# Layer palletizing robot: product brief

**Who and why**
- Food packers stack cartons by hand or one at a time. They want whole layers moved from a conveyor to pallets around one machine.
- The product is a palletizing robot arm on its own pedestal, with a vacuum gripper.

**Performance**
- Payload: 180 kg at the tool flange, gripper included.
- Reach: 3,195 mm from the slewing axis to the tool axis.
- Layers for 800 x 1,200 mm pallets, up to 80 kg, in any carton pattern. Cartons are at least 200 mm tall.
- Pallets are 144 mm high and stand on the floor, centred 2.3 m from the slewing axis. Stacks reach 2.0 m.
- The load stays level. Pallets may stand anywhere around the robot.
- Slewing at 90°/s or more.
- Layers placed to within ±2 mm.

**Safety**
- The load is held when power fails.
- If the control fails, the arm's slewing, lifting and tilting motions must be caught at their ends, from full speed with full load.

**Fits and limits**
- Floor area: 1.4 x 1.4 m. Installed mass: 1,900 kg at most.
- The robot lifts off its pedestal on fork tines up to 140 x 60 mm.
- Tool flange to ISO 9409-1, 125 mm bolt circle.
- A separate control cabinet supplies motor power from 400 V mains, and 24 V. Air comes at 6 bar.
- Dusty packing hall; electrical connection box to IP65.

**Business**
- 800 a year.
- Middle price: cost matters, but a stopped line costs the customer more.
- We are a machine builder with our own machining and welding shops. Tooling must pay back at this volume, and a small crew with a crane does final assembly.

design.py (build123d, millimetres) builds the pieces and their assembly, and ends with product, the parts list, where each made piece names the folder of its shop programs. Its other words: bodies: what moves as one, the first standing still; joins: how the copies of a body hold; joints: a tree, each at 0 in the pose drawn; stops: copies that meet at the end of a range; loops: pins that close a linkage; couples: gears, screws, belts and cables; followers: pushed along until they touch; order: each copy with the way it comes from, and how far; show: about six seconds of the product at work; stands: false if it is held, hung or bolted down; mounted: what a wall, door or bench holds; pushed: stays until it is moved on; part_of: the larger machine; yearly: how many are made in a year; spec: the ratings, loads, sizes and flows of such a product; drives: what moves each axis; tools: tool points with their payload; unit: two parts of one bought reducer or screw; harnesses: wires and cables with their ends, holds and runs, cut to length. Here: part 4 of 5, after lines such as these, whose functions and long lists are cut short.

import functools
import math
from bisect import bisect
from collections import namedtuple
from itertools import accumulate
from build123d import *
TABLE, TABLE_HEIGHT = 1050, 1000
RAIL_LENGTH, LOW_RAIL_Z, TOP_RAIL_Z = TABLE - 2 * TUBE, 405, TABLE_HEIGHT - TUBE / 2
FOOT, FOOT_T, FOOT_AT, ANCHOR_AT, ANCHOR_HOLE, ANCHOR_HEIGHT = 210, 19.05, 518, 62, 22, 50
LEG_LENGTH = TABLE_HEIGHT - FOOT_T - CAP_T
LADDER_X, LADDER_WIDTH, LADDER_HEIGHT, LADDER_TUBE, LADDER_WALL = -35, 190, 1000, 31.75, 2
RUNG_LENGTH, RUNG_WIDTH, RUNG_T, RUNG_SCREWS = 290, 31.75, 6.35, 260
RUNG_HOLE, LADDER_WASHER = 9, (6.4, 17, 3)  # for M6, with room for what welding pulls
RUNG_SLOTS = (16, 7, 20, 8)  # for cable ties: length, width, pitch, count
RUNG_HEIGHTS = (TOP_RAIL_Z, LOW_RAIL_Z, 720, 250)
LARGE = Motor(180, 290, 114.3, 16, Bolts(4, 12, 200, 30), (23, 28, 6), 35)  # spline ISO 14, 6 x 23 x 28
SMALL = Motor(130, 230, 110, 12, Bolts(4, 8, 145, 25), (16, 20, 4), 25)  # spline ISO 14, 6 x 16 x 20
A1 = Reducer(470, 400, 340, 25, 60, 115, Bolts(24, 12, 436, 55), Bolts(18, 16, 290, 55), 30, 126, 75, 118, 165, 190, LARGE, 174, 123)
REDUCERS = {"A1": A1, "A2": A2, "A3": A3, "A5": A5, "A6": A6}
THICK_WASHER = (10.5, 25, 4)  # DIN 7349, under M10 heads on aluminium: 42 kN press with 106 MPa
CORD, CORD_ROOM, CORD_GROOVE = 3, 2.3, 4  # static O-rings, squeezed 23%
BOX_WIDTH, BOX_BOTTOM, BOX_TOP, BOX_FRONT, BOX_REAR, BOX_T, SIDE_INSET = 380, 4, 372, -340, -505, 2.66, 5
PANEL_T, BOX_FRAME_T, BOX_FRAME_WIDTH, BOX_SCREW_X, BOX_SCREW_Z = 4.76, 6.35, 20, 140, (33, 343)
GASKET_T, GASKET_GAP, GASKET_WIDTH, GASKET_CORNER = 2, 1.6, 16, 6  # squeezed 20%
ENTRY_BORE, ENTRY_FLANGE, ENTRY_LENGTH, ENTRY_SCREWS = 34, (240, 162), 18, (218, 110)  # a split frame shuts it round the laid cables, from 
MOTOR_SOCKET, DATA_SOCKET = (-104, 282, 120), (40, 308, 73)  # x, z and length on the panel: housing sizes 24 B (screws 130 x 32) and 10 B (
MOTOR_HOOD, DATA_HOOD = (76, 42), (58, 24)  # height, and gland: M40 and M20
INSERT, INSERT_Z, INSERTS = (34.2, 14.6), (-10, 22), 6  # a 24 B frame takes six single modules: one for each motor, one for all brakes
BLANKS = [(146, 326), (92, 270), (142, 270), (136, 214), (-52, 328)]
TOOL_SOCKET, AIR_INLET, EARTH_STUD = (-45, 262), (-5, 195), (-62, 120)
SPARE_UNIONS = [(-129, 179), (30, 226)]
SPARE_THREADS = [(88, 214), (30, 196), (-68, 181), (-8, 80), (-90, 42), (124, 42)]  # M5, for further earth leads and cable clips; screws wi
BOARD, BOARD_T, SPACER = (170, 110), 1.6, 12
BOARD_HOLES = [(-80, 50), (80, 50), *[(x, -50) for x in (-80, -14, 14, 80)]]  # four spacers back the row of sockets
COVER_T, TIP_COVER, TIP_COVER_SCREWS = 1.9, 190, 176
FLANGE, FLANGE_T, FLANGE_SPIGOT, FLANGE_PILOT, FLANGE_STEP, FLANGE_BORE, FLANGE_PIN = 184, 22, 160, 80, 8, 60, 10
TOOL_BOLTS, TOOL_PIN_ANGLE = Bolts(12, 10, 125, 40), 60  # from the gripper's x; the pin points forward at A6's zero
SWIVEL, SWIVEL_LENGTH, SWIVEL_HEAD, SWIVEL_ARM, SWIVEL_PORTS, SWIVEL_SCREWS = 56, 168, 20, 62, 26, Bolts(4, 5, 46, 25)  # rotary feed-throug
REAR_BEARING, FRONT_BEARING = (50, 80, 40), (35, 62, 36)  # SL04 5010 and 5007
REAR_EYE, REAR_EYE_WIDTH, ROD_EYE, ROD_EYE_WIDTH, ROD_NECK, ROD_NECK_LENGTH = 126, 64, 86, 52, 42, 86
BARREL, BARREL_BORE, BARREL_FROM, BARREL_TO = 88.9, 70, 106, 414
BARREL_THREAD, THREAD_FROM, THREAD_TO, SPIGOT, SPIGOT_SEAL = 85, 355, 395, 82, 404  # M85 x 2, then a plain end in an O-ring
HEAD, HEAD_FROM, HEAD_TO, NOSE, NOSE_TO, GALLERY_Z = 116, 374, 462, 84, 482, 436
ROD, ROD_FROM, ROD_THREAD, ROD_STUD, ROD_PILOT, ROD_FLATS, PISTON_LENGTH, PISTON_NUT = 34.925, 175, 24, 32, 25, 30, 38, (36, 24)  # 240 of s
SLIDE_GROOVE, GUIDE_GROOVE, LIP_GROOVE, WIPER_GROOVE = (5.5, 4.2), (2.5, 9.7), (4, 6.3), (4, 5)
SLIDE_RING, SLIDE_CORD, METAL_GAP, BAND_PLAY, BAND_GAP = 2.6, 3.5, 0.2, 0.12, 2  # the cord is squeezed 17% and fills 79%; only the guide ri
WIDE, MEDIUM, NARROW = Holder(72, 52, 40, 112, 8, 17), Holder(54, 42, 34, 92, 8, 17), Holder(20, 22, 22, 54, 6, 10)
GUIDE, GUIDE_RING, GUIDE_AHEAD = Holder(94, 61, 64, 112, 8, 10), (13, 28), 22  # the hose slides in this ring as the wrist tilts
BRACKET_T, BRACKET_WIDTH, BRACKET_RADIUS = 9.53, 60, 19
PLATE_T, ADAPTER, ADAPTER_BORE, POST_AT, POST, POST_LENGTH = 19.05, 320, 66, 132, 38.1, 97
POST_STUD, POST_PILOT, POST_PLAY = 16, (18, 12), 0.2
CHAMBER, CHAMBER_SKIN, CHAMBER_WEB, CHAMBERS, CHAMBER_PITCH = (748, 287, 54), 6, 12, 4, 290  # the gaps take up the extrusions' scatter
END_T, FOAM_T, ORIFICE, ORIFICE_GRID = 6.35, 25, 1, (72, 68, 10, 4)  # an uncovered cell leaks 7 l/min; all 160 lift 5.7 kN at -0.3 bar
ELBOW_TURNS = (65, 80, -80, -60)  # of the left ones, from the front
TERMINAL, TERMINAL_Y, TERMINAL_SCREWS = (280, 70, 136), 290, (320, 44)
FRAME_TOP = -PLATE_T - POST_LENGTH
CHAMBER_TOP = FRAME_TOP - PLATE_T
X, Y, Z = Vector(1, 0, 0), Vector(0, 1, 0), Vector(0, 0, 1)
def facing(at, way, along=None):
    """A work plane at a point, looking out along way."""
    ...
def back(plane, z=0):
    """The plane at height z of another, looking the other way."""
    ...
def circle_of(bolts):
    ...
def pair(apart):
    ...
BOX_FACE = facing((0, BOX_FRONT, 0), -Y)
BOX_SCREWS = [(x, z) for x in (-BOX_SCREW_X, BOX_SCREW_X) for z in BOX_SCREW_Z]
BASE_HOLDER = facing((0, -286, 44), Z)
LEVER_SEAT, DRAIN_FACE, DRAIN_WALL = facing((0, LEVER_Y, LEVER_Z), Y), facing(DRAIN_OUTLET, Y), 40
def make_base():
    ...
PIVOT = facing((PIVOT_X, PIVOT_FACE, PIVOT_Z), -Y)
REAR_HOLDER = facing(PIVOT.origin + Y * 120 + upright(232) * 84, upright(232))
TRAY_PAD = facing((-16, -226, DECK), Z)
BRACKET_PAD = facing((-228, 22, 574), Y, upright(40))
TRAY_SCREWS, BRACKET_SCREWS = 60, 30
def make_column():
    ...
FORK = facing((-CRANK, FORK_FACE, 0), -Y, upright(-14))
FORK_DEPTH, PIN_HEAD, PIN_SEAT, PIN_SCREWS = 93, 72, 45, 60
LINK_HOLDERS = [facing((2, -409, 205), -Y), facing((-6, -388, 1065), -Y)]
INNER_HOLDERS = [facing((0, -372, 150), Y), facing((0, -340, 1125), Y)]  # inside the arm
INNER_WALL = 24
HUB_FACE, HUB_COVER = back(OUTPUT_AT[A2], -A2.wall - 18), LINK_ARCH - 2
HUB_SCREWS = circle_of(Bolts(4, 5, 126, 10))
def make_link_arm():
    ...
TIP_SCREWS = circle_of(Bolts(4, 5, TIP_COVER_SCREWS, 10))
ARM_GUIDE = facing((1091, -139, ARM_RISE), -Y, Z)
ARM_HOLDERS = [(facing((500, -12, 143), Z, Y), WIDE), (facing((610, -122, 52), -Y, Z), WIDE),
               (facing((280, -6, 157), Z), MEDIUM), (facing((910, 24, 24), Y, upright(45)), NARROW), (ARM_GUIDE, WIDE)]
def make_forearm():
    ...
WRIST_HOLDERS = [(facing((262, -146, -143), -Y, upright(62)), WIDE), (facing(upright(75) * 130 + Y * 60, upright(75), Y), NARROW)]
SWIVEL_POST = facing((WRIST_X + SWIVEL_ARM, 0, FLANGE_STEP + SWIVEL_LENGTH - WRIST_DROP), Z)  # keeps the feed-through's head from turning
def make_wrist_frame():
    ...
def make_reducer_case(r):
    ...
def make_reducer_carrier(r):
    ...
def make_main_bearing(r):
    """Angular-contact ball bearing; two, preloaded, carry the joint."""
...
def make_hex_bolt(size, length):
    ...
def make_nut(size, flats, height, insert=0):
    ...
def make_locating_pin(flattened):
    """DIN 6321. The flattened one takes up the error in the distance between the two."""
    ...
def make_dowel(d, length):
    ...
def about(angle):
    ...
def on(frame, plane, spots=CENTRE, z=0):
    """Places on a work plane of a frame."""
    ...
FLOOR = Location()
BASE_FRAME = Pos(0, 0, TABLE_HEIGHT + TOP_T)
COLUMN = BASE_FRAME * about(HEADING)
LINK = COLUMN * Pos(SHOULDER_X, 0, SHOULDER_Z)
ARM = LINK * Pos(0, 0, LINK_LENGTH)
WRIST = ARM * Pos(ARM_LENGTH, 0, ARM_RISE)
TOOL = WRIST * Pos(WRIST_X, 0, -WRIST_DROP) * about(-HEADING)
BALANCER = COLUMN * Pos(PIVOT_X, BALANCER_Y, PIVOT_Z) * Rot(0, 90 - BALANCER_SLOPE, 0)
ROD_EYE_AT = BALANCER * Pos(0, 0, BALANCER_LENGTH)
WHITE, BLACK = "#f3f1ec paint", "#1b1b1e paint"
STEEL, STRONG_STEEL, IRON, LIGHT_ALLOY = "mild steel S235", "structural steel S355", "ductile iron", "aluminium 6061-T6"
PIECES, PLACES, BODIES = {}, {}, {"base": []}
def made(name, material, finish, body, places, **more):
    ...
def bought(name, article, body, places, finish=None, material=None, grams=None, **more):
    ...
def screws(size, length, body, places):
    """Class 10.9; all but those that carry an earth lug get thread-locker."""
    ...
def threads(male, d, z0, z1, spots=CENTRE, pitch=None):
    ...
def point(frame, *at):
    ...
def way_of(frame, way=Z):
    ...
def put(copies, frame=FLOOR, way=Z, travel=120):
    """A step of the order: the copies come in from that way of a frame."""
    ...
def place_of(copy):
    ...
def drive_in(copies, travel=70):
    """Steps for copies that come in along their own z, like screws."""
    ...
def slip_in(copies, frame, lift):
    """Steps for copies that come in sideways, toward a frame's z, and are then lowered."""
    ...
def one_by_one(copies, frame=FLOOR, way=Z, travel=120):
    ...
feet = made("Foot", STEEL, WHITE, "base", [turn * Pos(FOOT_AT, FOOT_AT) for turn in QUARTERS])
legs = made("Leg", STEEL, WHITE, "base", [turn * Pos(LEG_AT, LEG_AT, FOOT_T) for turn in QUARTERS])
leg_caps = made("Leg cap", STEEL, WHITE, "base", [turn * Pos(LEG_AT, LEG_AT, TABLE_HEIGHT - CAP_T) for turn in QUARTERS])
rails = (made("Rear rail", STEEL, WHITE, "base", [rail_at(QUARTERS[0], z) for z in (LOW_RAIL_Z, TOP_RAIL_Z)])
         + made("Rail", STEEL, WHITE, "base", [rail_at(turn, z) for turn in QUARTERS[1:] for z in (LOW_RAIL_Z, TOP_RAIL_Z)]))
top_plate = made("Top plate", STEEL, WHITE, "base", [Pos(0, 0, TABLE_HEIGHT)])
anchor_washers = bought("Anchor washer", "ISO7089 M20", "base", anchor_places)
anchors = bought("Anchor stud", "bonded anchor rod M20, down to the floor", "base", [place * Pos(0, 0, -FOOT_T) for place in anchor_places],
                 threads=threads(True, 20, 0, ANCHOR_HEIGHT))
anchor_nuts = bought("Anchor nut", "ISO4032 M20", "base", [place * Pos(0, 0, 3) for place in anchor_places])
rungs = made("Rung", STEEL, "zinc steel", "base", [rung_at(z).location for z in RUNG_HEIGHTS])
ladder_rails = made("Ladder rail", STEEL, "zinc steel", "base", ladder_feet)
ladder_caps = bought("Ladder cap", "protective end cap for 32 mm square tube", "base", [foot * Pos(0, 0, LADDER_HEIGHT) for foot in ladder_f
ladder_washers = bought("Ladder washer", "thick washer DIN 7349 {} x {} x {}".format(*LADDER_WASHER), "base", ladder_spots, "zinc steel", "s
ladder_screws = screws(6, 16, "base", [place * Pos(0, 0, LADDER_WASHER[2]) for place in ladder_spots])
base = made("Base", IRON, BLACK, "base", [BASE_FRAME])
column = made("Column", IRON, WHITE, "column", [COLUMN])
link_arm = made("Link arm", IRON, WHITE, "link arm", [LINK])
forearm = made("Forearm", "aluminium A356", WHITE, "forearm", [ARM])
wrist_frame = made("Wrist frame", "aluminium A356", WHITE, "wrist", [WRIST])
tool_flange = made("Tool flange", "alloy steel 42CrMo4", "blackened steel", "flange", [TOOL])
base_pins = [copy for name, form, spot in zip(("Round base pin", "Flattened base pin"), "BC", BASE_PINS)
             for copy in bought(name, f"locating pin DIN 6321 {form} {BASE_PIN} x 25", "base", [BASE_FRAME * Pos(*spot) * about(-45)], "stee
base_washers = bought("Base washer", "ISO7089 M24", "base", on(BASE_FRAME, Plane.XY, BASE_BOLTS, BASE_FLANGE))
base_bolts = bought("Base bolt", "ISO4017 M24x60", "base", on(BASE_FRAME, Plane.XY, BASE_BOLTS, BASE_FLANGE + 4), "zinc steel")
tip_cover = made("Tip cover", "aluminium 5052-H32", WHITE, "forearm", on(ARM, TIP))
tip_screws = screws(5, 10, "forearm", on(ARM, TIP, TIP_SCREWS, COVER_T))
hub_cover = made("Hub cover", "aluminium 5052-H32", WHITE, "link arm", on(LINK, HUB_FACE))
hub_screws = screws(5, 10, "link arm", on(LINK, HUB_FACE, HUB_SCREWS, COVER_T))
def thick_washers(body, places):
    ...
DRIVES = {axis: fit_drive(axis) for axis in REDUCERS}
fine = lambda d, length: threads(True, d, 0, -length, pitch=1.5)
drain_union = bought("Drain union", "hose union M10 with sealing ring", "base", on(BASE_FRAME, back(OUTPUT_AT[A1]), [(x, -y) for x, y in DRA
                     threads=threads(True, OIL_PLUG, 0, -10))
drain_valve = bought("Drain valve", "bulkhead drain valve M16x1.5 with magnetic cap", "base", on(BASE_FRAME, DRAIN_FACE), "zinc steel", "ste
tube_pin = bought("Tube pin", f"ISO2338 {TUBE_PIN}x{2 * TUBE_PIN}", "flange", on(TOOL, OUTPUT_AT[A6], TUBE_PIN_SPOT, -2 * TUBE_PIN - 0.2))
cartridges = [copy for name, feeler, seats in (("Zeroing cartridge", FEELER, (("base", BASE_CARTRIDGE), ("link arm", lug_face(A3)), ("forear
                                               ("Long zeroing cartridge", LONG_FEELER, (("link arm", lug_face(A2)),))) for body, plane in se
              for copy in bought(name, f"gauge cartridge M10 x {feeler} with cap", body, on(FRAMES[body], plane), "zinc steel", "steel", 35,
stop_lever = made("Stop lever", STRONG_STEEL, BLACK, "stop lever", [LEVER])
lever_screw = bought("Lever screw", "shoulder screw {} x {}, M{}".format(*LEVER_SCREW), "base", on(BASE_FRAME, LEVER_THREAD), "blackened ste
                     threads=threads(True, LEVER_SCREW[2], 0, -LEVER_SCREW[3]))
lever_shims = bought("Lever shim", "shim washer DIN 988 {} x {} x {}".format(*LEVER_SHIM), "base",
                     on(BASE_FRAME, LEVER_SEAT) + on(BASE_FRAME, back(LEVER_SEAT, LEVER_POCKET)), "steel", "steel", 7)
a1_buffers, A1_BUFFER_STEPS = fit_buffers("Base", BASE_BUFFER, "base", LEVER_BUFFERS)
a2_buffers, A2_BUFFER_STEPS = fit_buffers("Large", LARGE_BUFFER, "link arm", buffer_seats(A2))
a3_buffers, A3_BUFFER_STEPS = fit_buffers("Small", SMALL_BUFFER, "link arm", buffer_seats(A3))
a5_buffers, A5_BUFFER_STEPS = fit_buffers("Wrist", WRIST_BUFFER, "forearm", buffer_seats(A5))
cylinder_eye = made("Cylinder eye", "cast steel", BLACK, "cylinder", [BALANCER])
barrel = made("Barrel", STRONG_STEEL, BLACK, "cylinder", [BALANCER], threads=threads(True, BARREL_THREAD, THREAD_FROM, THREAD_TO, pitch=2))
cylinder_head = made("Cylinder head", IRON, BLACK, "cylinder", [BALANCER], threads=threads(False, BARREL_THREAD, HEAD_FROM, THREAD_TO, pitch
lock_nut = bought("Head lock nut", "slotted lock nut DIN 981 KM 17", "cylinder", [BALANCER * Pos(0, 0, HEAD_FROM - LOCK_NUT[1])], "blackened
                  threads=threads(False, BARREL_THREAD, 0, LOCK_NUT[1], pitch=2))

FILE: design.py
piston_rod = made("Piston rod", "hardened shaft steel", "chrome", "rod", [BALANCER * Pos(0, 0, ROD_FROM)],
                  threads=threads(True, ROD_THREAD, -PISTON_LENGTH, -ROD_TAIL, pitch=2) + threads(True, ROD_THREAD, ROD_LENGTH + 5, ROD_LENGTH + ROD_STUD, pitch=2))
PISTON_AT = BALANCER * Pos(0, 0, ROD_FROM - PISTON_LENGTH)
piston = made("Piston", "steel C45", "steel", "rod", [PISTON_AT])
piston_nut = bought("Piston nut", "all-metal lock nut ISO 10513 M24x2", "rod", on(PISTON_AT, back(Plane.XY)), "zinc steel", "steel", 125, threads=threads(False, ROD_THREAD, 0, PISTON_NUT[1], pitch=2))
piston_o_ring = bought("Piston O-ring", f"ORING {ROD_PILOT - 1}x{CORD}", "rod", [PISTON_AT * Pos(0, 0, PISTON_O_RING + CORD_GROOVE / 2)], material="rubber NBR")
rod_eye = made("Rod eye", "cast steel", BLACK, "rod", [ROD_EYE_AT], threads=threads(False, ROD_THREAD, -ROD_NECK_LENGTH, ROD_STUD + 4 - ROD_NECK_LENGTH, pitch=2))
SLIDE_O_RINGS = {"Piston": 58, "Rod": 39.5}


def fit_seals(name, d, body, frame, grooves):
    """What runs on one diameter: the O-ring, the slide ring that it presses, and the guide rings."""
    places = lambda kind, rise=0: [frame * Pos(0, 0, z + rise) for groove, z in grooves if groove is kind]
    return (bought(f"{name} seal", f"ORING {SLIDE_O_RINGS[name]}x{SLIDE_CORD}", body, places(SLIDE_GROOVE, SLIDE_GROOVE[1] / 2), material="rubber NBR")
            + bought(f"{name} slide ring", f"polyurethane slide ring ISO 7425 for {d:g}, 400 bar", body, places(SLIDE_GROOVE), "#d9b23c plastic", "TPU", 2),
            bought(f"{name} guide ring", f"guide band ISO 10766, PTFE with bronze, cut for {d:g}", body, places(GUIDE_GROOVE), "#6b5238 plastic", "PTFE", 12))


piston_seals, piston_guides = fit_seals("Piston", BARREL_BORE, "rod", PISTON_AT, PISTON_GROOVES)
rod_seals, rod_guides = fit_seals("Rod", ROD, "cylinder", BALANCER, HEAD_GROOVES)
rod_seals += (bought("Rod U-ring", f"polyurethane U-ring seal for {ROD:g}, 400 bar", "cylinder", on(BALANCER, back(Plane.XY, HEAD_GROOVES[2][1] + LIP_GROOVE[1])), "#2f6fb0 plastic", "TPU", 3)
              + bought("Rod wiper", f"polyurethane wiper seal for {ROD:g}", "cylinder", [BALANCER * Pos(0, 0, HEAD_GROOVES[3][1])], "#2f6fb0 plastic", "TPU", 2))
barrel_seal = bought("Barrel seal", f"ORING {SPIGOT - 1}x{CORD}", "cylinder", [BALANCER * Pos(0, 0, SPIGOT_SEAL + CORD_GROOVE / 2)], material="rubber NBR")
# The boot is clipped to the head and, by its cuff, to the rod eye. Its folds open with the stroke; they are drawn shut
BELLOWS = "rod bellows 84 / 39 with two cuffs and two screened vents, 80 to 320 long"
boot = bought("Rod boot", BELLOWS, "cylinder", [BALANCER], "black rubber", "rubber CR", 175)
boot_cuff = bought("Boot cuff", BELLOWS, "rod", [ROD_EYE_AT * Pos(0, 0, CUFF_Z)], "black rubber", "rubber CR", 7)
boot_clip = bought("Boot clip", "worm-drive hose clip 80 to 100 x 9", "cylinder", [BALANCER * Pos(0, 0, HEAD_TO + 5)], "blackened steel", "steel", 25)
cuff_clip = bought("Cuff clip", "worm-drive hose clip 32 to 50 x 9", "rod", [ROD_EYE_AT * Pos(0, 0, CUFF_Z + 2) * about(90)], "blackened steel", "steel", 16)  # worm on top, clear of the hub
accumulators = bought("Accumulator", "diaphragm accumulator 0.75 l 330 bar, nitrogen", "cylinder", [BALANCER * port.location for port in FLASK_PORTS], BLACK, "steel", 3600, threads=fine(18, 12))
fill_valve = bought("Fill valve", "test coupling M12x1.5 400 bar with plastic cap", "cylinder", on(BALANCER, FILL_PORT), "#d9d83c plastic", "steel", 60, threads=fine(12, 10))
# Low, so that the link arm passes over it when A2's rear buffer is squeezed to half
bleed_valve = bought("Bleed valve", "bleed screw M12x1.5 400 bar", "cylinder", on(BALANCER, END_PORTS[0]), "zinc steel", "steel", 35, threads=fine(12, 10))
# It bursts under the accumulators' 330 bar, and blows downward
bursting_disc = bought("Bursting disc", "bursting disc plug M12x1.5, 300 bar", "cylinder", on(BALANCER, END_PORTS[1]), "blackened steel", "steel", 35, threads=fine(12, 10))
gauge = bought("Pressure gauge", "pressure gauge 0 to 400 bar, rear entry M12x1.5", "cylinder", on(BALANCER, GAUGE_PORT), "stainless steel", "steel", 200, threads=fine(12, 10))
breather = bought("Breather", "breather filter M12x1.5", "cylinder", on(BALANCER, BREATHER), "#d9d83c plastic", "PA6", 10, threads=fine(12, 10))
pivot_pin = made("Pivot pin", "alloy steel 42CrMo4", "blackened steel", "column", on(COLUMN, PIVOT))
pivot_cap = made("Pivot cap", "steel C45", "blackened steel", "column", on(COLUMN, PIVOT, z=PIVOT_TOP))
cap_screws = screws(CAP_SCREWS.size, CAP_SCREWS.length, "column", on(COLUMN, PIVOT, circle_of(CAP_SCREWS), PIVOT_TOP + CAP_HEIGHT))
crank_pin = made("Crank pin", "alloy steel 42CrMo4", "blackened steel", "link arm", on(LINK, FORK))
pin_cap = made("Pin cap", "acetal (POM)", "black plastic", "link arm", on(LINK, FORK, z=PIN_HEAD_T))
pin_cap_screws = [copy for y, z, length in PIN_CAP_SCREWS for copy in screws(5, length, "link arm", on(LINK, FORK, [(0, y)], PIN_HEAD_T + z))]
crank_screws = screws(6, 16, "link arm", on(LINK, FORK, pair(PIN_SCREWS), PIN_HEAD_T))
rear_bearing, front_bearing = [
    [copy for part, body in zip(("outer", "inner"), bodies)
     for copy in bought(f"{name} bearing {part} ring", "sealed cylindrical roller bearing {} x {} x {}".format(*sizes), body, on(frame, EYE_AXIS, z=-sizes[2] / 2), "steel", "steel", grams)]
    for name, sizes, frame, bodies, grams in (("Pivot", REAR_BEARING, BALANCER, ("cylinder", "column"), 380), ("Crank", FRONT_BEARING, ROD_EYE_AT, ("rod", "link arm"), 230))]
circlips = [copy for sizes, frame in ((REAR_BEARING, BALANCER), (FRONT_BEARING, ROD_EYE_AT))
            for copy in bought(f"Circlip {sizes[1]}", f"circlip DIN 472 {sizes[1]}", "rod" if frame is ROD_EYE_AT else "cylinder", on(frame, EYE_AXIS, z=sizes[2] / 2),
                               "blackened steel", "spring steel", 18, flexible=True)]
crank_spacer = made("Crank spacer", "steel C45", "blackened steel", "link arm", on(ROD_EYE_AT, back(EYE_AXIS), z=FRONT_BEARING[2] / 2))

# ---- Hose holders
TRAY, BRACKET = COLUMN * TRAY_PAD.location, COLUMN * BRACKET_PAD.location
tray = made("Hose tray", STRONG_STEEL, BLACK, "column", [TRAY]) + screws(10, 25, "column", on(TRAY, Plane.XY, pair(TRAY_SCREWS), BRACKET_T))
bracket = made("Hose bracket", STRONG_STEEL, WHITE, "column", [BRACKET]) + screws(8, 20, "column", on(BRACKET, Plane.XY, pair(BRACKET_SCREWS), BRACKET_T))
HOLDS, HOLDER_STEPS = {}, {}


def fit_holder(key, body, frame, plane, h, length, wall=0):
    """A holder and its two screws: through its foot, or with wall, through the casting into its foot."""
    name, article = f"Hose holder {h.bore - 2}", f"hinged conduit clamp {h.bore - 2} mm"
    if wall:
        holder = bought(name + " tapped", article + " with threaded inserts", body, on(frame, plane), "black plastic", "PA6", 2 * h.bore, threads=threads(False, h.size, 0, h.foot, pair(h.screws)))
    else:
        holder = bought(name, article, body, on(frame, plane), "black plastic", "PA6", 2 * h.bore)
    fixing = screws(h.size, length, body, on(frame, back(plane, -wall) if wall else plane.offset(h.foot), pair(h.screws)))
    HOLDS[key] = {"by": holder[0], "at": point(frame * plane.location, 0, 0, h.height), "along": way_of(frame * plane.location, Y)}
    HOLDER_STEPS[key] = drive_in(holder) + drive_in(fixing)


fit_holder("base", "base", BASE_FRAME, BASE_HOLDER, WIDE, 35, wall=22)
fit_holder("arch", "column", BRACKET, BRACKET_HOLDER, WIDE, 25)
fit_holder("rear", "column", COLUMN, REAR_HOLDER, WIDE, 30)
for key, (plane, h) in zip(("tray", "tray inner"), TRAY_HOLDERS):
    fit_holder(key, "column", TRAY, plane, h, 25)
for key, outer, inner in zip(("link low", "link high"), LINK_HOLDERS, INNER_HOLDERS):
    fit_holder(key, "link arm", LINK, outer, WIDE, 30)
    fit_holder(key + " inner", "link arm", LINK, inner, MEDIUM, 35, wall=INNER_WALL)
for key, (plane, h) in zip(("arm top", "arm rear", "arm inner", "arm left"), ARM_HOLDERS):
    fit_holder(key, "forearm", ARM, plane, h, 20 if h is NARROW else 30)
for key, (plane, h) in zip(("wrist", "wrist top"), WRIST_HOLDERS):
    fit_holder(key, "wrist", WRIST, plane, h, 20 if h is NARROW else 30)
guide = bought("Hose guide", "guide ring for 70 mm conduit", "forearm", on(ARM, ARM_GUIDE), "black plastic", "PA6", 150)
guide_screws = screws(GUIDE.size, 25, "forearm", on(ARM, ARM_GUIDE, pair(GUIDE.screws), GUIDE.foot))
base_clamp = PIECES["Hose holder 70 tapped"]
base_clamp["bought"] += " and a swivel sleeve"
conduit_sleeve = bought("Conduit sleeve", base_clamp["bought"], "base", on(BASE_FRAME, facing(BASE_HOLDER.origin + Z * WIDE.height, Y)), "black plastic", "acetal (POM)", 90)
HOLDS["base"]["by"] = conduit_sleeve[0]
HOLDER_STEPS["base"][0] = put(HOLDER_STEPS["base"][0]["put"] + conduit_sleeve, way=-Y)
HOLDER_STEPS["link low inner"][0] = {"put": HOLDER_STEPS["link low inner"][0]["put"], "path": [way_of(LINK, Y * 10), way_of(LINK, Z * -420)]}
HOLDER_STEPS["link high inner"][0] = {"put": HOLDER_STEPS["link high inner"][0]["put"], "path": [way_of(LINK, Y * 40), way_of(LINK, Z * 210), way_of(LINK, Y * -200)]}

# ---- Connector box, IP65: welded tight, with gaskets under panel and hatch. Sockets, plugs and cable entry bring their own seals.
PANEL, BOX_FRAME = BASE_FRAME * PANEL_FACE.location, BASE_FRAME * facing((0, BOX_FRONT - BOX_DEPTH, BOX_MIDDLE), -Y).location
LEFT_SIDE, RIGHT_SIDE = [BASE_FRAME * facing((way * (BOX_WIDTH / 2 - SIDE_INSET), BOX_FRONT - (BOX_DEPTH + BOX_T) / 2, BOX_MIDDLE), X * -way, Z * -way).location for way in (-1, 1)]
box_back = made("Box back", "steel DC01", BLACK, "base", [BASE_FRAME])
box_sides = made("Left box side", "steel DC01", BLACK, "base", [LEFT_SIDE]) + made("Right box side", "steel DC01", BLACK, "base", [RIGHT_SIDE])
box_frame = made("Box frame", STEEL, BLACK, "base", [BOX_FRAME])
clinch_nuts = bought("Clinch nut", "CLINCH M6", "base", on(RIGHT_SIDE, Plane.XY, HATCH_NUTS.spots, BOX_T))
hatch_gasket = made("Hatch gasket", "rubber EPDM", "black rubber", "base", on(RIGHT_SIDE, HATCH_NUTS.plane))
hatch = made("Hatch", "steel DC01", BLACK, "base", on(RIGHT_SIDE, HATCH_NUTS.plane, z=GASKET_GAP))
hatch_screws = screws(6, 12, "base", on(RIGHT_SIDE, HATCH_NUTS.plane, HATCH_NUTS.spots, GASKET_GAP + BOX_T))
SEALING_WASHER = (6.7, 11, 1)
box_washers = bought("Sealing washer", "bonded sealing washer M6", "base", on(BASE_FRAME, BOX_FACE, BOX_SCREWS, BOX_T), "zinc steel", "steel", 0.4)
box_screws = screws(6, 14, "base", on(BASE_FRAME, BOX_FACE, BOX_SCREWS, BOX_T + SEALING_WASHER[2]))
entry_nuts = bought("Clinch nut", "CLINCH M6", "base", on(BASE_FRAME, ENTRY_NUTS.plane, ENTRY_NUTS.spots))
cable_entry = bought("Cable entry", "split cable entry frame IP65 with flange gasket and slit rubber inserts for 34 lines", "base", on(BASE_FRAME, ENTRY_AT), "black plastic", "PA6", 700)
entry_washers = bought("Sealing washer", "bonded sealing washer M6", "base", on(BASE_FRAME, ENTRY_AT, ENTRY_NUTS.spots, ENTRY_LENGTH), "zinc steel", "steel", 0.4)
entry_screws = screws(6, 30, "base", on(BASE_FRAME, ENTRY_AT, ENTRY_NUTS.spots, ENTRY_LENGTH + SEALING_WASHER[2]))
panel_gasket = made("Panel gasket", "rubber EPDM", "black rubber", "base", [BOX_FRAME * Pos(0, 0, BOX_FRAME_T)])
panel = made("Connector panel", STEEL, BLACK, "base", [PANEL * Pos(0, 0, -PANEL_T)])
panel_screws = screws(5, 12, "base", on(PANEL, Plane.XY, PANEL_SCREWS))
spacers = bought("Board spacer", f"STANDOFF M3x{SPACER}", "base", on(BASE_FRAME, BOARD_AT, BOARD_HOLES, -SPACER))
board = made("Resolver board", "FR4", "green", "base", on(BASE_FRAME, BOARD_AT))
board_screws = screws(3, 8, "base", on(BASE_FRAME, BOARD_AT, BOARD_HOLES, BOARD_T))
connectors = [bought(f"{name} socket", f"{article}, bulkhead housing with locking clips", "base", on(PANEL, Plane.XY, [socket[:2]]), "#55585a paint", "aluminium", 250)
              + bought(f"{name} plug", f"{article}, hood with gland", "base", on(PANEL, Plane.XY, [socket[:2]]), "#b4b7b8 paint", "aluminium", 350)
              for name, socket, article in (("Motor", MOTOR_SOCKET, "modular heavy-duty connector 24 B, frame with screen bar, five modules of 4 x 40 A 830 V, one of 12 x 10 A 250 V"),
                                            ("Data", DATA_SOCKET, "heavy-duty connector 10 B, 10 contacts 16 A, screened"))]
insert_places = [place_of(connectors[0][0]) * Pos(0, (k - (INSERTS - 1) / 2) * INSERT[1]) for k in range(INSERTS)]
motor_inserts, brake_insert = [bought(name, PIECES["Motor socket"]["bought"], "base", places, "#b4b7b8 plastic", "PC", 20)
                               for name, places in (("Motor insert", insert_places[:-1]), ("Brake insert", insert_places[-1:]))]
connector_screws = screws(4, 10, "base", on(PANEL, Plane.XY, socket_screws(MOTOR_SOCKET) + socket_screws(DATA_SOCKET), 4))
blanks = bought("Blanking plug", "blanking plug M20x1.5", "base", on(PANEL, Plane.XY, BLANKS), "#c4c6c8 plastic", "PA6", 8, threads=fine(20, 8))
tool_socket = bought("Tool socket", "M12 8-pin bulkhead feed-through", "base", on(PANEL, Plane.XY, [TOOL_SOCKET]), "nickel", "brass", 45, threads=fine(16, 20))
air_inlet = bought("Air inlet", "push-in bulkhead union 12 to 10 mm", "base", on(PANEL, Plane.XY, [AIR_INLET]), "nickel", "brass", 60, threads=fine(16, 20))
spare_unions = bought("Spare union", "capped bulkhead union M16x1.5", "base", on(PANEL, Plane.XY, SPARE_UNIONS), "nickel", "brass", 50, threads=fine(16, 8))
spare_screws = screws(5, 10, "base", on(PANEL, Plane.XY, SPARE_THREADS))
earth_screw = screws(8, 25, "base", on(PANEL, Plane.XY, [EARTH_STUD]))
earth_nuts = bought("Earth nut", "ISO4032 M8", "base", [PANEL * Pos(*EARTH_STUD) * back(Plane.XY, -PANEL_T - z).location for z in (0, 6.8)])

# ---- Gripper
DECK_FRAME = TOOL * Pos(0, 0, FRAME_TOP)
chamber_tops = [TOOL * Pos(0, y, CHAMBER_TOP) for y in CHAMBER_YS]
end_faces = [TOOL * facing((way * CHAMBER[0] / 2, 0, CHAMBER_TOP - CHAMBER[2] / 2), X * way).location for way in (-1, 1)]

SENSOR = end_faces[1] * Pos(SENSOR_AT, 0, END_T)
tool_pin = bought("Tool pin", f"ISO2338 {FLANGE_PIN}x20", "flange", on(TOOL, Plane.XY, TOOL_SPOTS[:1], -10))
SWIVEL_UNIT = "rotary feed-through: air passage 8 mm 10 bar, slip ring with 8 x 2 A, screen and earth, IP65"
swivel = (bought("Feed-through rotor", SWIVEL_UNIT, "flange", [TOOL * Pos(0, 0, CENTRING_HEIGHT - FLANGE_STEP)], "aluminium", "aluminium", 900,
                 threads=threads(False, SWIVEL_SCREWS.size, 0, 12, circle_of(SWIVEL_SCREWS)))
          + bought("Feed-through head", SWIVEL_UNIT, "wrist", on(WRIST, SWIVEL_POST, [(-SWIVEL_ARM, 0)]), "aluminium", "aluminium", 300))
swivel_screws = screws(SWIVEL_SCREWS.size, SWIVEL_SCREWS.length, "flange", on(TOOL, FLANGE_FACE, circle_of(SWIVEL_SCREWS), FLANGE_STEP)) + screws(6, 14, "wrist", on(WRIST, SWIVEL_POST, z=2))
centring_ring = made("Centring ring", "steel C45", "blackened steel", "flange", [TOOL * Pos(0, 0, -FLANGE_STEP)])
adapter = made("Adapter plate", LIGHT_ALLOY, "aluminium", "flange", [TOOL * Pos(0, 0, -PLATE_T)])
tool_washers = thick_washers("flange", on(TOOL, FLANGE_FACE, FLANGE_SPOTS[1:], PLATE_T))
tool_bolts = screws(TOOL_BOLTS.size, TOOL_BOLTS.length, "flange", [place_of(washer) * Pos(0, 0, THICK_WASHER[2]) for washer in tool_washers])
posts = made("Post", "alloy steel 42CrMo4", "zinc steel", "flange", on(DECK_FRAME, Plane.XY, POSTS),
             threads=threads(True, POST_STUD, -POST_NECK[1], -POST_STUDS[0]) + threads(True, POST_STUD, POST_LENGTH + POST_PILOT[1] + POST_NECK[1], POST_LENGTH + POST_STUDS[1]))
post_washers = bought("Post washer", f"ISO7089 M{POST_STUD}", "flange", on(TOOL, Plane.XY, POSTS))
post_nuts = bought("Post nut", f"ISO4032 M{POST_STUD}", "flange", on(TOOL, Plane.XY, POSTS, 3))  # with thread-locker
gripper_frame = made("Gripper frame", LIGHT_ALLOY, "aluminium", "flange", [TOOL * Pos(0, 0, CHAMBER_TOP)], threads=threads(False, POST_STUD, PLATE_T, 0, POSTS))
chambers = made("Vacuum chamber", "aluminium 6063-T6", "aluminium", "flange", [top * Pos(0, 0, -CHAMBER[2] / 2) for top in chamber_tops])
frame_screws = screws(6, 35, "flange", on(DECK_FRAME, Plane.XY, FRAME_SCREWS))
end_plates = made("End plate", LIGHT_ALLOY, "aluminium", "flange", end_faces[:1]) + made("Sensor end plate", LIGHT_ALLOY, "aluminium", "flange", end_faces[1:])
end_screws = screws(5, 16, "flange", [place for face in end_faces for place in on(face, Plane.XY, END_SCREWS, END_T)])
mats = made("Foam mat", "foam", "black foam", "flange", [top * Pos(0, 0, -CHAMBER[2] - FOAM_T) for top in chamber_tops])
terminals = bought("Ejector terminal", "vacuum terminal: 4 zones of ejectors, 24 V valves and vacuum switches", "flange", on(DECK_FRAME, Plane.XY, [(0, -TERMINAL_Y), (0, TERMINAL_Y)]),
                   "#26242a plastic", "PA6-GF30", 2600)
manifold = bought("Manifold", "air manifold with M12 distributor, 24 V", "flange", [DECK_FRAME], "aluminium", "aluminium", 550)
terminal_screws = screws(6, 20, "flange", on(DECK_FRAME, Plane.XY, TERMINAL_SPOTS + MANIFOLD_SCREWS, 8))
elbows = bought("Elbow", "push-in swivel elbow 10 mm M12x1.5", "flange",
                [top * Pos(x, y) * about(ELBOW_TURNS[k] if x < 0 else 180 + ELBOW_TURNS[-1 - k]) for k, top in enumerate(chamber_tops) for x, y in FED_PORTS],
                "black plastic", "brass", 30, threads=fine(12, 6))
port_plugs = bought("Port plug", "knurled screw plug M12x1.5", "flange", [top * Pos(x, y) for top in chamber_tops for x, y in SPARE_PORTS], "black plastic", "PA6", 8, threads=fine(12, 6))
sensor = bought("Carton sensor", "photoelectric sensor 24 V with lead", "flange", [SENSOR], "black plastic", "ABS", 30)
sensor_screws = screws(4, 20, "flange", on(SENSOR, Plane.XY, pair(SENSOR_SCREWS), 14))  # with thread sealant: they close their holes in a vacuum zone

# ======== Order of assembly


def case_steps(axis):
    """The reducer goes into its casting from the output's side."""
    d = DRIVES[axis]
    return [*one_by_one(d.seal, d.case, -Z, 200), *drive_in(d.case_dowel), put(d.reducer, d.case, -Z, 300), *drive_in(d.case_bolts)]


def motor_steps(axis):
    d = DRIVES[axis]
    unit = [{"group": f"{axis} motor", "steps": [{"put": d.motor}, *one_by_one(d.pinion, d.top, -Z, 70)]}] if d.pinion else []
    return [*unit, *drive_in(d.plugs), put([f"@{axis} motor"] if d.pinion else d.motor, d.top, Z, 150), *drive_in(d.motor_bolts, 40)]


def wound_in(bands):
    """Guide bands are cut from strip and curled into their grooves."""
    return [{"put": [band], "in_place": "wound"} for band in bands]


def holder_steps(*keys):
    return [step for key in keys for step in HOLDER_STEPS[key]]


D1, D2, D3, D5, D6 = DRIVES.values()
side_of = lambda k: rails[2 * k:2 * k + 2]
ORDER = [
    {"group": "pedestal", "steps": [
        {"put": legs[2:3]}, put(side_of(0), way=X), put(legs[3:], way=X), put(side_of(1) + side_of(3), way=Y), put(legs[:2], way=Y), put(side_of(2), way=Y, travel=200),
        put(feet, way=-Z), put(leg_caps), put(top_plate)]},
    {"put": ["@pedestal"]}, put(anchors), put(anchor_washers), put(anchor_nuts), put(base_pins),
    {"group": "base", "steps": [{"put": base}, *holder_steps("base"), *A1_BUFFER_STEPS, *one_by_one(stop_lever + lever_shims, travel=260), *drive_in(lever_screw + drain_valve), put(D1.dowel), *one_by_one(D1.tube, travel=240)]},
    {"group": "column", "steps": [{"put": column}, *drive_in(pivot_pin), *holder_steps("rear"), *case_steps("A1"), put(["@base"], way=-Z, travel=300), *drive_in(D1.output_bolts + drain_union)]},
    put(["@column"]), *slip_in(base_washers + base_bolts, BASE_FRAME, 65),
    *case_steps("A2"), put(tray[:1], COLUMN, -Y), *drive_in(tray[1:]), *holder_steps("tray", "tray inner"),
    {"group": "link arm", "steps": [{"put": link_arm}, *holder_steps("link low inner", "link high inner", "link low", "link high"), *drive_in(D2.dowel + D3.dowel), *A2_BUFFER_STEPS, *A3_BUFFER_STEPS]},
    put(["@link arm"], LINK, -Y), *drive_in(D2.output_bolts), *drive_in(hub_cover, 300), *drive_in(hub_screws, 300),
    {"group": "forearm", "steps": [{"put": forearm}, *case_steps("A3"), *drive_in(D5.dowel), *A5_BUFFER_STEPS, *holder_steps("arm top", "arm rear", "arm inner", "arm left")]},
    put(["@forearm"], ARM, Y), *drive_in(D3.output_bolts),
    {"group": "flange", "steps": [{"put": tool_flange}, put(D6.dowel + tube_pin), *one_by_one(D6.tube, travel=170), put(tool_pin, way=-Z)]},
    {"group": "wrist", "steps": [{"put": wrist_frame}, *case_steps("A5"), *case_steps("A6"), put(["@flange"], way=-Z, travel=220), *drive_in(D6.output_bolts),
                                 *holder_steps("wrist", "wrist top")]},
    put(["@wrist"], WRIST, Y, 300), *drive_in(D5.washers), *drive_in(D5.output_bolts), *drive_in(tip_cover), *drive_in(tip_screws), *drive_in(cartridges, 36),
    *drive_in(guide), *drive_in(guide_screws), *drive_in(bracket[:1]), *drive_in(bracket[1:]),
    *[step for axis in DRIVES for step in motor_steps(axis)],
    {"group": "barrel", "steps": [{"put": cylinder_eye}, put(barrel, BALANCER)]},
    {"group": "piston", "steps": [{"put": piston}, put(piston_o_ring, BALANCER), *one_by_one(piston_seals, BALANCER, -Z), *wound_in(piston_guides)]},
    {"group": "head", "steps": [{"put": cylinder_head}, *wound_in(rod_guides), *one_by_one(rod_seals, BALANCER), put(barrel_seal, BALANCER, -Z),
                                put(piston_rod, BALANCER, travel=400), put(["@piston"], BALANCER, -Z), put(piston_nut, BALANCER, -Z)]},
    {"group": "boot", "steps": [{"put": boot + boot_cuff}, put(boot_clip, BALANCER, -Z), put(cuff_clip, BALANCER)]},
    {"group": "counterbalance", "steps": [
        {"put": ["@barrel"]}, put(lock_nut, BALANCER), put(["@head"], BALANCER, travel=320), put(["@boot"], BALANCER), put(rod_eye, BALANCER),
        put(rear_bearing, BALANCER, -Y), put(crank_spacer, BALANCER, -Y), put(front_bearing, BALANCER, -Y), *drive_in(circlips),
        *drive_in(accumulators + fill_valve + bleed_valve + bursting_disc + gauge + breather, 30)]},
    {"put": ["@counterbalance"], "turn": {"at": point(BALANCER), "axis": way_of(COLUMN, Y), "angle": 10},
     "path": [way_of(COLUMN, move) for move in ((0, -58, 0), (-45, -3, 12), (-115, -50, 60), (0, -300, 150))]},
    *drive_in(pivot_cap), *drive_in(cap_screws), *drive_in(crank_pin, 200), *drive_in(crank_screws, 200), *drive_in(pin_cap, 200), *drive_in(pin_cap_screws), *holder_steps("arch"),
    {"group": "adapter", "steps": [{"put": adapter}, put(centring_ring)]},
    put(["@adapter"], way=-Z), *drive_in(tool_washers), *drive_in(tool_bolts), put(swivel, travel=260), *drive_in(swivel_screws),
    {"group": "gripper", "steps": [
        {"put": gripper_frame}, *one_by_one(chambers, way=-Z), put(frame_screws), *drive_in(end_plates), *drive_in(end_screws), *one_by_one(mats, way=-Z),
        put(posts), put(terminals + manifold + elbows + port_plugs), put(terminal_screws), *drive_in(sensor), *drive_in(sensor_screws)]},
    put(["@gripper"], way=-Z, travel=200), *slip_in(post_washers, TOOL, 21), *slip_in(post_nuts, TOOL, 18),
    {"group": "box", "steps": [{"put": box_back}, put(box_sides[:1], way=-X), put(box_sides[1:], way=X), put(box_frame, way=-Y), *drive_in(clinch_nuts + entry_nuts, 20), put(spacers, way=Y),
                               put(board, way=-Y, travel=200), *drive_in(board_screws, 30)]},
    put(["@box"], way=-Y, travel=400), *drive_in(box_washers), *drive_in(box_screws, 400),
    # The arm's cables are laid now, and clamped in the base through the open hand hole. The entry's halves then close round them.
    *drive_in(cable_entry, 20), *drive_in(entry_washers, 20), *drive_in(entry_screws, 40), *drive_in(panel_gasket),
    {"group": "panel", "steps": [{"put": panel}, put([socket for socket, _ in connectors], PANEL), *one_by_one(motor_inserts + brake_insert, PANEL, -Z),
                                 put(connector_screws + spare_screws + blanks + spare_unions + tool_socket + air_inlet + earth_screw, PANEL), *one_by_one(earth_nuts, PANEL, -Z, 200)]},
    put(["@panel"], way=-Y, travel=400), *drive_in(panel_screws), *[{"put": piece, "path": [[10, 0, 0], [0, -250, 0]]} for piece in (hatch_gasket, hatch)], *drive_in(hatch_screws, 30),
    put([plug for _, plug in connectors], PANEL),
    {"group": "ladder", "steps": [{"put": ladder_rails[:1]}, put(rungs, way=Y), put(ladder_rails[1:], way=-Y), put(ladder_caps)]},
    put(["@ladder"], way=-Y), *drive_in(ladder_washers), *drive_in(ladder_screws)]

JOINS = [
    *[[rail, legs[(k + end) % 4], "weld"] for k in range(4) for rail in side_of(k) for end in (2, 3)],  # MAG fillets
    *[[leg, other, "weld"] for leg, foot, cap in zip(legs, feet, leg_caps) for other in (foot, cap)],
    *[[top_plate[0], rail, "weld"] for rail in rails[1::2]], *[[rung, rail, "weld"] for rung in rungs for rail in ladder_rails],
    [barrel[0], cylinder_eye[0], "weld"],
    [box_frame[0], box_back[0], "weld"], *[[side, other, "weld"] for side in box_sides for other in box_back + box_frame],  # TIG, tight all round
    *[[cap, rail, "press"] for cap, rail in zip(ladder_caps, ladder_rails)],
    *[[spacer, box_back[0], "press"] for spacer in spacers], *[[nut, box_sides[1], "press"] for nut in clinch_nuts],  # self-clinching
    [pivot_pin[0], column[0], "press"], [centring_ring[0], adapter[0], "press"],
    [rear_bearing[0], cylinder_eye[0], "press"], [front_bearing[0], rod_eye[0], "press"],
    [D1.seal[0], column[0], "press"], [D6.seal[0], wrist_frame[0], "press"],
    [boot[0], cylinder_head[0], "press"], [boot_clip[0], boot[0], "clamp"], [boot_cuff[0], rod_eye[0], "press"], [cuff_clip[0], boot_cuff[0], "clamp"],
    # Bought pins are m6 or n6 in H7, tapped in and shut in by the piece that they locate; drawn at their nominal size
    *[[pin, top_plate[0], "press"] for pin in base_pins], *[[pin, tool_flange[0], "press"] for pin in tool_pin + tube_pin],
    *[[d.dowel[0], casting[0], "press"] for d, casting in zip(DRIVES.values(), (base, link_arm, link_arm, forearm, tool_flange))],
    *[[d.case_dowel[0], casting[0], "press"] for d, casting in zip(DRIVES.values(), (column, column, forearm, wrist_frame, wrist_frame))],
    [D1.tube[0], base[0], "glue"], [D6.tube[0], tool_flange[0], "glue"],  # retaining compound, against the drag of the seals
    *[[pad, plate, "glue"] for pad, plate in a1_buffers + a2_buffers + a3_buffers + a5_buffers],  # they come bonded
    *[[mat, chamber, "glue"] for mat, chamber in zip(mats, chambers)],
    *[[plate, chamber, "glue"] for plate in end_plates for chamber in chambers],  # flange sealant, which only seals; the screws hold
    *[[plug, socket, "snap"] for socket, plug in connectors]]


# ======== Wiring. The cabinet stands apart and is left out; its cables end open at the foot of the ladder.
# Rails, all from the cabinet:
#   3 x 0..400 V from five servo amplifiers, by X30: A1 to A3 18 A (52 A peak) on 4 mm2, A5 and A6 7 A (16 A peak) on 1.5 mm2, a module for each motor
#   24 V from the brake outputs, by X30's sixth module: 1.2 A for each large motor, 0.7 A for each small one
#   24 V 0.5 A for the resolver board, by X31 with its RS-485 pair; the board makes 5 V, 3.3 V and the resolvers' 8 kHz
#   24 V 1.5 A for the gripper, by the M12 tool socket with its CAN pair; air at 6 bar by the blue hose
# Each resolver and motor thermistor has a screened cable to the board, J2 to J6. Valves, vacuum switches and the
# carton sensor hang on the manifold's distributor. Stop buttons, gate switch and enabling switch are two-channel
# inputs of the cabinet: they take the amplifiers' torque off and drop the brakes' 24 V, and the brakes close.
# The gate's lock opens only with current, which the cabinet gives when vacuum switches and carton sensor find the gripper empty.
# The cabinet fuses the mains with 3 x 25 A, each brake and the gripper with 2 A; the board has its own fuse and diode.
# Earth goes from the panel's stud to base and gripper, by the motors' leads to column, forearm and wrist, and from
# the column to the link arm. Paint is masked under each lug.
# A phase's screen is clamped to X30's screen bar and in its plug's shell; a resolver's goes by pin 9 to the board's ground and the box.
# The set is clamped untwisted at the middle of A1's range. Its 516 mm along the axis take the 185 degrees, 359 a metre. So each phase is a
# screened single core, and no cable is thicker than 5.3 mm, which bears 378. They lie loose and greased in the conduit and fill 40% of it;
# the conduit's end turns in its clamp. Plugs that take several lines have a gland with a hole for each.
# A6 twists nothing: air, signals and earth pass it by the rotary feed-through.

DATA_NETS = ("+24V", "GND", "RS485_A", "RS485_B")
TOOL_NETS = ("TOOL_24V", "TOOL_0V", "CAN_H", "CAN_L", "VALVE_24V", "VALVE_0V", "CARTON", "SPARE")
SIGNAL_COLOURS = ("white", "brown", "green", "yellow", "grey", "pink", "blue", "red", "black")  # DIN 47100, and the screen's drain wire
MOTOR_LEADS = {LARGE: (4, 18, 1.2), SMALL: (1.5, 7, 0.7)}  # mm2 and amps of a phase, amps of the brake
BOND = "6 mm2 green-yellow flex"
WIDE_HOSE, MEDIUM_HOSE, NARROW_HOSE = "conduit 53", "conduit 39", "sleeve"


def resolver_nets(axis):
    return "EXCITE", "GND", f"{axis}_SIN_P", f"{axis}_SIN_N", f"{axis}_COS_P", f"{axis}_COS_N", f"{axis}_TEMP", "GND", "GND"


def end(copy, by, frame, **more):
    """An end at a frame's origin, which leaves along its z."""
    return {"on": copy, "by": by, "at": point(frame), "out": way_of(frame), "row": way_of(frame, X), **more}


def end_on(copy, by, at, way, **more):
    return end(copy, by, place_of(copy) * facing(at, way).location, **more)


def ring_under(copy, size, way):
    return {"on": copy, "by": f"ring M{size}", "at": point(place_of(copy)), "out": way_of(FLOOR, way), "row": way_of(place_of(copy))}


def led(frame, *spots):
    return [point(frame, *spot) for spot in spots]


def covered(cover, *via):
    return {"via": list(via), "cover": cover}


def signal_cable(mm2, start, finish, nets, pins, amps=0.05):
    return {"kind": f"{len(pins)}x{mm2} screened PTFE robot cable, twisted pairs", "from": start, "to": finish,
            "cores": [[nets[pin - 1], str(pin), str(pin), colour, amps] for pin, colour in zip(pins, SIGNAL_COLOURS)]}


def motor_cables(k, axis):
    """The three phases, and the brake's pair."""
    mm2, amps, brake = MOTOR_LEADS[REDUCERS[axis].motor]
    return [*[{"kind": f"1x{mm2} screened PTFE robot cable 600 V", "from": f"X30 {axis}", "to": f"motor {axis}", "cores": [[f"{axis}_{phase}", *pins, colour, amps]]}
              for phase, pins, colour in (("U", ("1", "1"), "black"), ("V", ("2", "2"), "brown"), ("W", ("3", "6"), "grey"))],
            {"kind": "2x0.5 PTFE robot cable 600 V", "from": "X30 brakes", "to": f"motor {axis}",
             "cores": [[f"{axis}_BRAKE", str(2 * k + 1), "4", "red", brake], ["BRAKE_0V", str(2 * k + 2), "5", "blue", brake]]}]


def motor_earth(axis):
    return ["PE", f"X30 {axis}.4", f"motor {axis}.3", f"{MOTOR_LEADS[REDUCERS[axis].motor][0]} mm2 green-yellow PTFE flex 600 V"]


def insert_end(insert, pins, amps):
    return {**end_on(insert, f"heavy-duty {pins}", (0, 0, INSERT_Z[0]), -Z, drawn=insert, amps=amps, keyed="coding pins"), "on": connectors[0][0]}


def air_hose(d):
    return {"kind": "blue PU hose", "d": d}


def motor_ends(k, axis):
    d, (power, resolver) = DRIVES[axis], motor_sockets(REDUCERS[axis].motor)
    more = {"keyed": "axis tag"}
    if axis in PLUG_EXITS:
        more.update(exit=way_of(FLOOR, PLUG_EXITS[axis]), row=way_of(d.top, Y if axis == "A1" else Z))
    return {f"X30 {axis}": insert_end(motor_inserts[k], 4, 40), f"board {axis}": {"board": board[0], "ref": f"J{k + 2}", "keyed": "axis tag"},
            f"motor {axis}": end(d.motor[0], "M23 6", d.top * power.location, **more), f"resolver {axis}": end(d.motor[0], "M17 9", d.top * resolver.location, **more)}


def motor_leads(hold, axis, lengths, way):
    return [covered(NARROW_HOSE, hold, lengths[0], *way, f"motor {axis}"), [hold, lengths[1], *way, f"resolver {axis}"]]


PLUG_EXITS = {"A1": -Z, "A2": -Z, "A5": Z}  # of the angled plugs
ARM_HARNESS = {
    "name": "Arm",
    "after": box_screws[-1],
    "ends": {**{name: value for k, axis in enumerate(DRIVES) for name, value in motor_ends(k, axis).items()}, "X30 brakes": insert_end(brake_insert[0], 12, 10),
             "tool in": end_on(tool_socket[0], "M12 8", (0, 0, -20), -Z), "air in": end_on(air_inlet[0], "fitting", (0, 0, -20), -Z), "earth in": ring_under(earth_nuts[0], 8, Z),
             "tool": end_on(swivel[1], "M12 8", (-SWIVEL_PORTS / 2, 0, SWIVEL_HEAD), Z), "air": end_on(swivel[1], "fitting", (SWIVEL_PORTS / 2, 0, SWIVEL_HEAD), Z),
             "earth": ring_under(swivel_screws[-1], 6, way_of(WRIST, X)),
             "column earth": ring_under(tray[1], 10, way_of(COLUMN, -X)), "link earth": ring_under(hub_screws[0], 5, Z)},
    "holds": {**HOLDS, "entry": {"by": cable_entry[0], "at": point(place_of(cable_entry[0]), *ENTRY_WAY, ENTRY_LENGTH / 2), "along": [0, 1, 0], "after": cable_entry[0]}},
    "runs": [
        *[covered(NARROW_HOSE, f"X30 {module}", length, "entry") for module, length in zip((*DRIVES, "brakes"), (310, 320, 330, 340, 350, 360))],
        *[[f"board {axis}", length, "entry"] for axis, length in zip(DRIVES, (220, 230, 245, 260, 280))],
        ["tool in", 265, "entry"], ["air in", 225, "entry"], ["earth in", 225, "entry"], ["entry", 65.7, "base"],
        # Up through A1, over its motor, and round the back of the counterbalance
        covered(WIDE_HOSE, "base", 1340, *led(BASE_FRAME, (0, -150, 84), (0, -35, 130), (0, 0, 240)), *led(COLUMN, (0, 0, 430), (20, 10, 640), (10, 50, 770), (-67, 130, 805), (-190, 200, 750)), "arch",
                445, *led(COLUMN, (-450, 160, 545)), "rear"),
        *motor_leads("arch", "A1", (475, 550), led(COLUMN, (-360, 225, 580), (-330, 250, 480), (-240, 275, 470))),
        *motor_leads("arch", "A2", (820, 835), led(COLUMN, (-355, 230, 580), (-300, 265, 500), (-100, 300, 480), (110, 280, 520))),

        # The gripper's hose: up the outside of the link arm, over the elbow, along the forearm, and bare to the feed-through in A6
        covered(WIDE_HOSE, "rear", 640, *led(COLUMN, (-374, -340, 495)), "tray", 740, *led(COLUMN, (131, -440, 455), (277, -450, 510), (360, -458, 660)), "link low", 861, "link high",
                1345, *led(COLUMN, (403, -400, 1908), (530, -370, 2051), (830, -290, 2171), (975, -200, 2200), (985, -70, 2215)), "arm top"),
        covered("ties", "arm top", 475, *led(ARM, (420, -30, 190), (400, -120, 130), (480, -175, 65)), "arm rear"),
        covered(WIDE_HOSE, "arm rear", 905, *led(WRIST, (-350, -186, -2), (-107, -200, 0), (90, -202, -58)), "wrist"),
        ["wrist", 630, *led(WRIST, (345, -190, -155), (365, -150, -30), (335, -95, 115), (285, -25, 105)), "tool"],
        ["wrist", 540, *led(WRIST, (345, -190, -155), (380, -150, -60), (360, -90, 45), (310, -20, 40)), "air"],
        ["wrist", 565, *led(WRIST, (345, -190, -155), (400, -165, -50), (410, -110, 60), (400, -30, 0)), "earth"],
        # The robot's own hose: inside the link arm, over the elbow, and through the forearm, for A3's whole range
        covered(MEDIUM_HOSE, "rear", 630, *led(COLUMN, (-420, -250, 480), (-250, -335, 450)), "tray inner", 660, *led(COLUMN, (150, -344, 465), (300, -340, 560), (350, -332, 690)), "link low inner",
                978, "link high inner", 900, *led(COLUMN, (355, -295, 1900), (440, -300, 2060), (560, -250, 2190), (625, -130, 2224)), "arm inner"),
        ["column earth", 210, *led(COLUMN, (-130, -255, 430), (-125, -315, 452)), "tray inner"],
        ["link earth", 320, *led(LINK, (44, -212, 140), (40, -245, 228), (12, -305, 225)), "link low inner"],
        *motor_leads("arm inner", "A3", (430, 480), led(ARM, (285, 100, 180), (285, 220, 90), (240, 250, 10))),
        covered(NARROW_HOSE, "arm inner", 945, *led(ARM, (285, 90, 175), (320, 150, 70), (420, 70, 14), (580, -10, 24), (740, 45, 36), (835, 62, 62)), "arm left",
                780, *led(WRIST, (-215, 140, -75), (-150, 255, 50), (-90, 135, 170)), "wrist top"),
        *motor_leads("wrist top", "A5", (350, 385), led(WRIST, (125, 115, 135), (145, 230, 120))),
        *motor_leads("wrist top", "A6", (475, 485), led(WRIST, (128, 115, 128), (145, 260, 110), (195, 360, 90)))],
    "wires": [*map(motor_earth, DRIVES), ["PE", "earth in.1", "earth.1", BOND], ["PE", "column earth.1", "link earth.1", BOND]],
    "cables": [*[cable for k, axis in enumerate(DRIVES) for cable in motor_cables(k, axis)],
               *[signal_cable(0.14, f"board {axis}", f"resolver {axis}", resolver_nets(axis), range(1, 10)) for axis in DRIVES],
               signal_cable(0.5, "tool in", "tool", TOOL_NETS, (1, 2, 5, 6), 1.5), signal_cable(0.14, "tool in", "tool", TOOL_NETS, (3, 4, 7, 8)), {**air_hose(10), "from": "air in", "to": "air"}]}

DATA_LEAD = {
    "name": "Data lead",
    "after": earth_nuts[0],
    "ends": {"X31": end_on(connectors[1][0], "ferrule", (0, 0, -16), -Z, pitch=5), "board": {"board": board[0], "ref": "J1"}},
    "runs": [covered("twisted", "X31", 220, "board")],
    "wires": [[net, f"X31.{pin}", f"board.{pin}", f"AWG22 {colour}", 0.5] for pin, (net, colour) in enumerate(zip(DATA_NETS, SIGNAL_COLOURS), 1)]}


def single(name, start, finish, via, cable, **more):
    """A harness of one cable, wire or hose."""
    carried = {"cables": [{**cable, "from": "a", "to": "b"}]} if isinstance(cable, dict) else {"wires": [["PE", "a.1", "b.1", cable]]}
    return {"name": name, "ends": {"a": start, "b": finish}, "runs": [["a", *via, "b"]], **carried, **more}


def down_the_ladder(name, start, bridge, d, length, cable):
    """From the panel down to the floor, tied to a bridge of the two free rungs."""
    x, y, (upper, lower) = LADDER_X + bridge * RUNG_SLOTS[2], -TABLE / 2 - RUNG_T - d / 2, RUNG_HEIGHTS[2:]
    ties = {name: {"tie": rung, "at": [x, y, z], "along": [0, 0, 1]} for name, rung, z in (("upper", rungs[2], upper), ("lower", rungs[3], lower))}
    return single(name, start, {"by": "open", "at": [x, y + 260, d / 2 + 1], "out": [0, -1, 0]}, [length, [x, y - 20, 980], "upper", upper - lower + 1, "lower", 402], cable, holds=ties)


def hood_end(k, socket, hood, amps):
    return {**end_on(connectors[k][1], "heavy-duty", hood_gland(socket[2], hood[0]).origin, -Y, drawn=connectors[k][1], amps=amps), "on": connectors[k][0]}


CABINET_CABLES = [
    down_the_ladder("Motor cable", hood_end(0, MOTOR_SOCKET, MOTOR_HOOD, 40), -3, 28, 506, {"kind": "black screened motor cable, ready-made", "d": 28, "amps": MOTOR_LEADS[LARGE][1]}),
    down_the_ladder("Data cable", hood_end(1, DATA_SOCKET, DATA_HOOD, 16), -1, 9, 571, {"kind": "black screened data cable, ready-made", "d": 9, "amps": 0.5}),
    down_the_ladder("Tool cable", end_on(tool_socket[0], "M12 8", (0, 0, 20), Z, exit=[0, 0, -1]), 3, 8, 581, {"kind": "grey sensor cable, ready-made", "d": 8, "amps": 1.5}),
    down_the_ladder("Air supply", end_on(air_inlet[0], "fitting", (0, 0, 26), Z), 2, 12, 553, air_hose(12)),
    down_the_ladder("Earth bond", ring_under(earth_screw[0], 8, (0, -0.5, -0.866)), -2, 7.3, 427, "16 mm2 green-yellow")]

FLANGE_LINES = [
    single("Gripper lead", end_on(swivel[0], "lead", (-9, 0, 0), -Z), end_on(manifold[0], "M12 8", (-MANIFOLD[0] / 2, 0, 24), -X),
           [235, *led(TOOL, (-12, 0, -25), (-40, 0, -45), (-105, 0, -38), (-132, 0, -65))], {"kind": "black sensor cable", "d": 6, "amps": 1.5}, after=post_nuts[-1]),
    single("Gripper air", end_on(swivel[0], "fitting", (8, 0, 0), -Z), end_on(manifold[0], "fitting", (9, 0, MANIFOLD[2]), Z, after=post_nuts[-1]), [88], air_hose(10), after=swivel_screws[0]),
    single("Gripper earth", end_on(swivel[0], "lead", (3, 11, 0), -Z), ring_under(terminal_screws[-1], 6, X), [200, *led(TOOL, (10, 18, -25), (50, 24, -55), (100, 25, -75))], "2.5 mm2 green-yellow flex",
           after=post_nuts[-1])]
GRIPPER_LINES = [
    *[single(f"Vacuum tube {k + 1}", end(terminals[k // 4], "fitting", place_of(terminals[k // 4]) * terminal_outlet(way, k // 2 % 2).location),
             end_on(elbow, "fitting", (28, 0, 33), X), [length], air_hose(10))
      for k, (elbow, way, length) in enumerate(zip(elbows, (-1, 1) * CHAMBERS, (250, 170, 255, 415, 415, 255, 170, 250)))],
    *[single(f"Terminal {name} {k + 1}", end_on(manifold[0], by, (x, way * (MANIFOLD[1] / 2 - 1), 22), Y * way),
             end_on(terminals[k], by, (x, -way * (TERMINAL[1] / 2 - 1), 22), Y * -way), [length], cable)
      for k, way in enumerate((-1, 1))
      for name, by, x, length, cable in (("air", "fitting", -22, 226, air_hose(12)), ("lead", "M12 8", 14, 150, {"kind": "black sensor cable, ready-made", "d": 6, "amps": 0.7}))],
    single("Sensor lead", end_on(sensor[0], "lead", (0, 17, 7), Y), end_on(manifold[0], "M8 3", (MANIFOLD[0] / 2, 0, 24), X), [355, *led(DECK_FRAME, (340, 50, 14), (200, 20, 6))],
           {"kind": "black sensor cable", "d": 4, "amps": 0.05})]

BASE_BOND = single("Base bond", ring_under(box_screws[0], 6, Z), ring_under(earth_nuts[1], 8, -X), [245, *led(BASE_FRAME, (-146, -420, 140))], BOND, after=box_screws[-1])
DRAIN_HOSE = single("Drain hose", end_on(drain_union[0], "fitting", (0, 0, 36), Z), end_on(drain_valve[0], "fitting", (0, 0, -DRAIN_WALL - 6), -Z), [320], {"kind": "black oil hose", "d": 10},
                    after=drain_union[0])
HARNESSES = [ARM_HARNESS, DATA_LEAD, BASE_BOND, DRAIN_HOSE, *CABINET_CABLES, *FLANGE_LINES, *[{**line, "after": sensor_screws[-1]} for line in GRIPPER_LINES]]


def copies(name, piece):
    return [place * piece for place in PLACES[name]]


if __name__ == "__main__":
    assembly = Compound(children=[
        *copies("Foot", make_foot()),  # Foot
        *copies("Leg", make_frame_tube(LEG_LENGTH, VENT)),  # Leg
        *copies("Leg cap", make_leg_cap()),  # Leg cap
        *copies("Rear rail", make_frame_tube(RAIL_LENGTH, REAR_RAIL_JIG)),  # Rear rail
        *copies("Rail", make_frame_tube(RAIL_LENGTH, VENT)),  # Rail
        *copies("Top plate", make_top_plate()),  # Top plate
        *copies("Anchor washer", make_ring(21, 37, 3)),  # Anchor washer
        *copies("Anchor stud", make_dowel(20, ANCHOR_HEIGHT)),  # Anchor stud
        *copies("Anchor nut", make_nut(20, 30, 18)),  # Anchor nut
        *copies("Rung", make_rung()),  # Rung
        *copies("Ladder rail", make_tube(LADDER_HEIGHT, LADDER_TUBE, LADDER_WALL, 2 * LADDER_WALL)),  # Ladder rail
        *copies("Ladder cap", make_ladder_cap()),  # Ladder cap
        *copies("Ladder washer", make_ring(*LADDER_WASHER)),  # Ladder washer
        *copies("Base", make_base()),  # Base
        *copies("Column", make_column()),  # Column
        *copies("Link arm", make_link_arm()),  # Link arm
        *copies("Forearm", make_forearm()),  # Forearm
        *copies("Wrist frame", make_wrist_frame()),  # Wrist frame
        *copies("Tool flange", make_tool_flange()),  # Tool flange
        *copies("Round base pin", make_locating_pin(False)),  # Round base pin
        *copies("Flattened base pin", make_locating_pin(True)),  # Flattened base pin
        *copies("Base washer", make_ring(25, 44, 4)),  # Base washer
        *copies("Base bolt", make_hex_bolt(24, 60)),  # Base bolt
        *copies("Tip cover", make_cover(TIP_COVER, TIP_SCREWS)),  # Tip cover
        *copies("Hub cover", make_cover(HUB_COVER, HUB_SCREWS)),  # Hub cover
        *copies("A1 reducer case", make_reducer_case(A1)),  # A1 reducer case
        *copies("A1 reducer carrier", make_reducer_carrier(A1)),  # A1 reducer carrier
        *copies("A1 input gear", make_input_gear(A1)),  # A1 input gear
        *copies("A1 crankshaft", make_crankshaft(A1)),  # A1 crankshaft
        *copies("A1 cycloid disc", make_cycloid_disc(A1)),  # A1 cycloid disc
        *copies("A1 main bearing", make_main_bearing(A1)),  # A1 main bearing
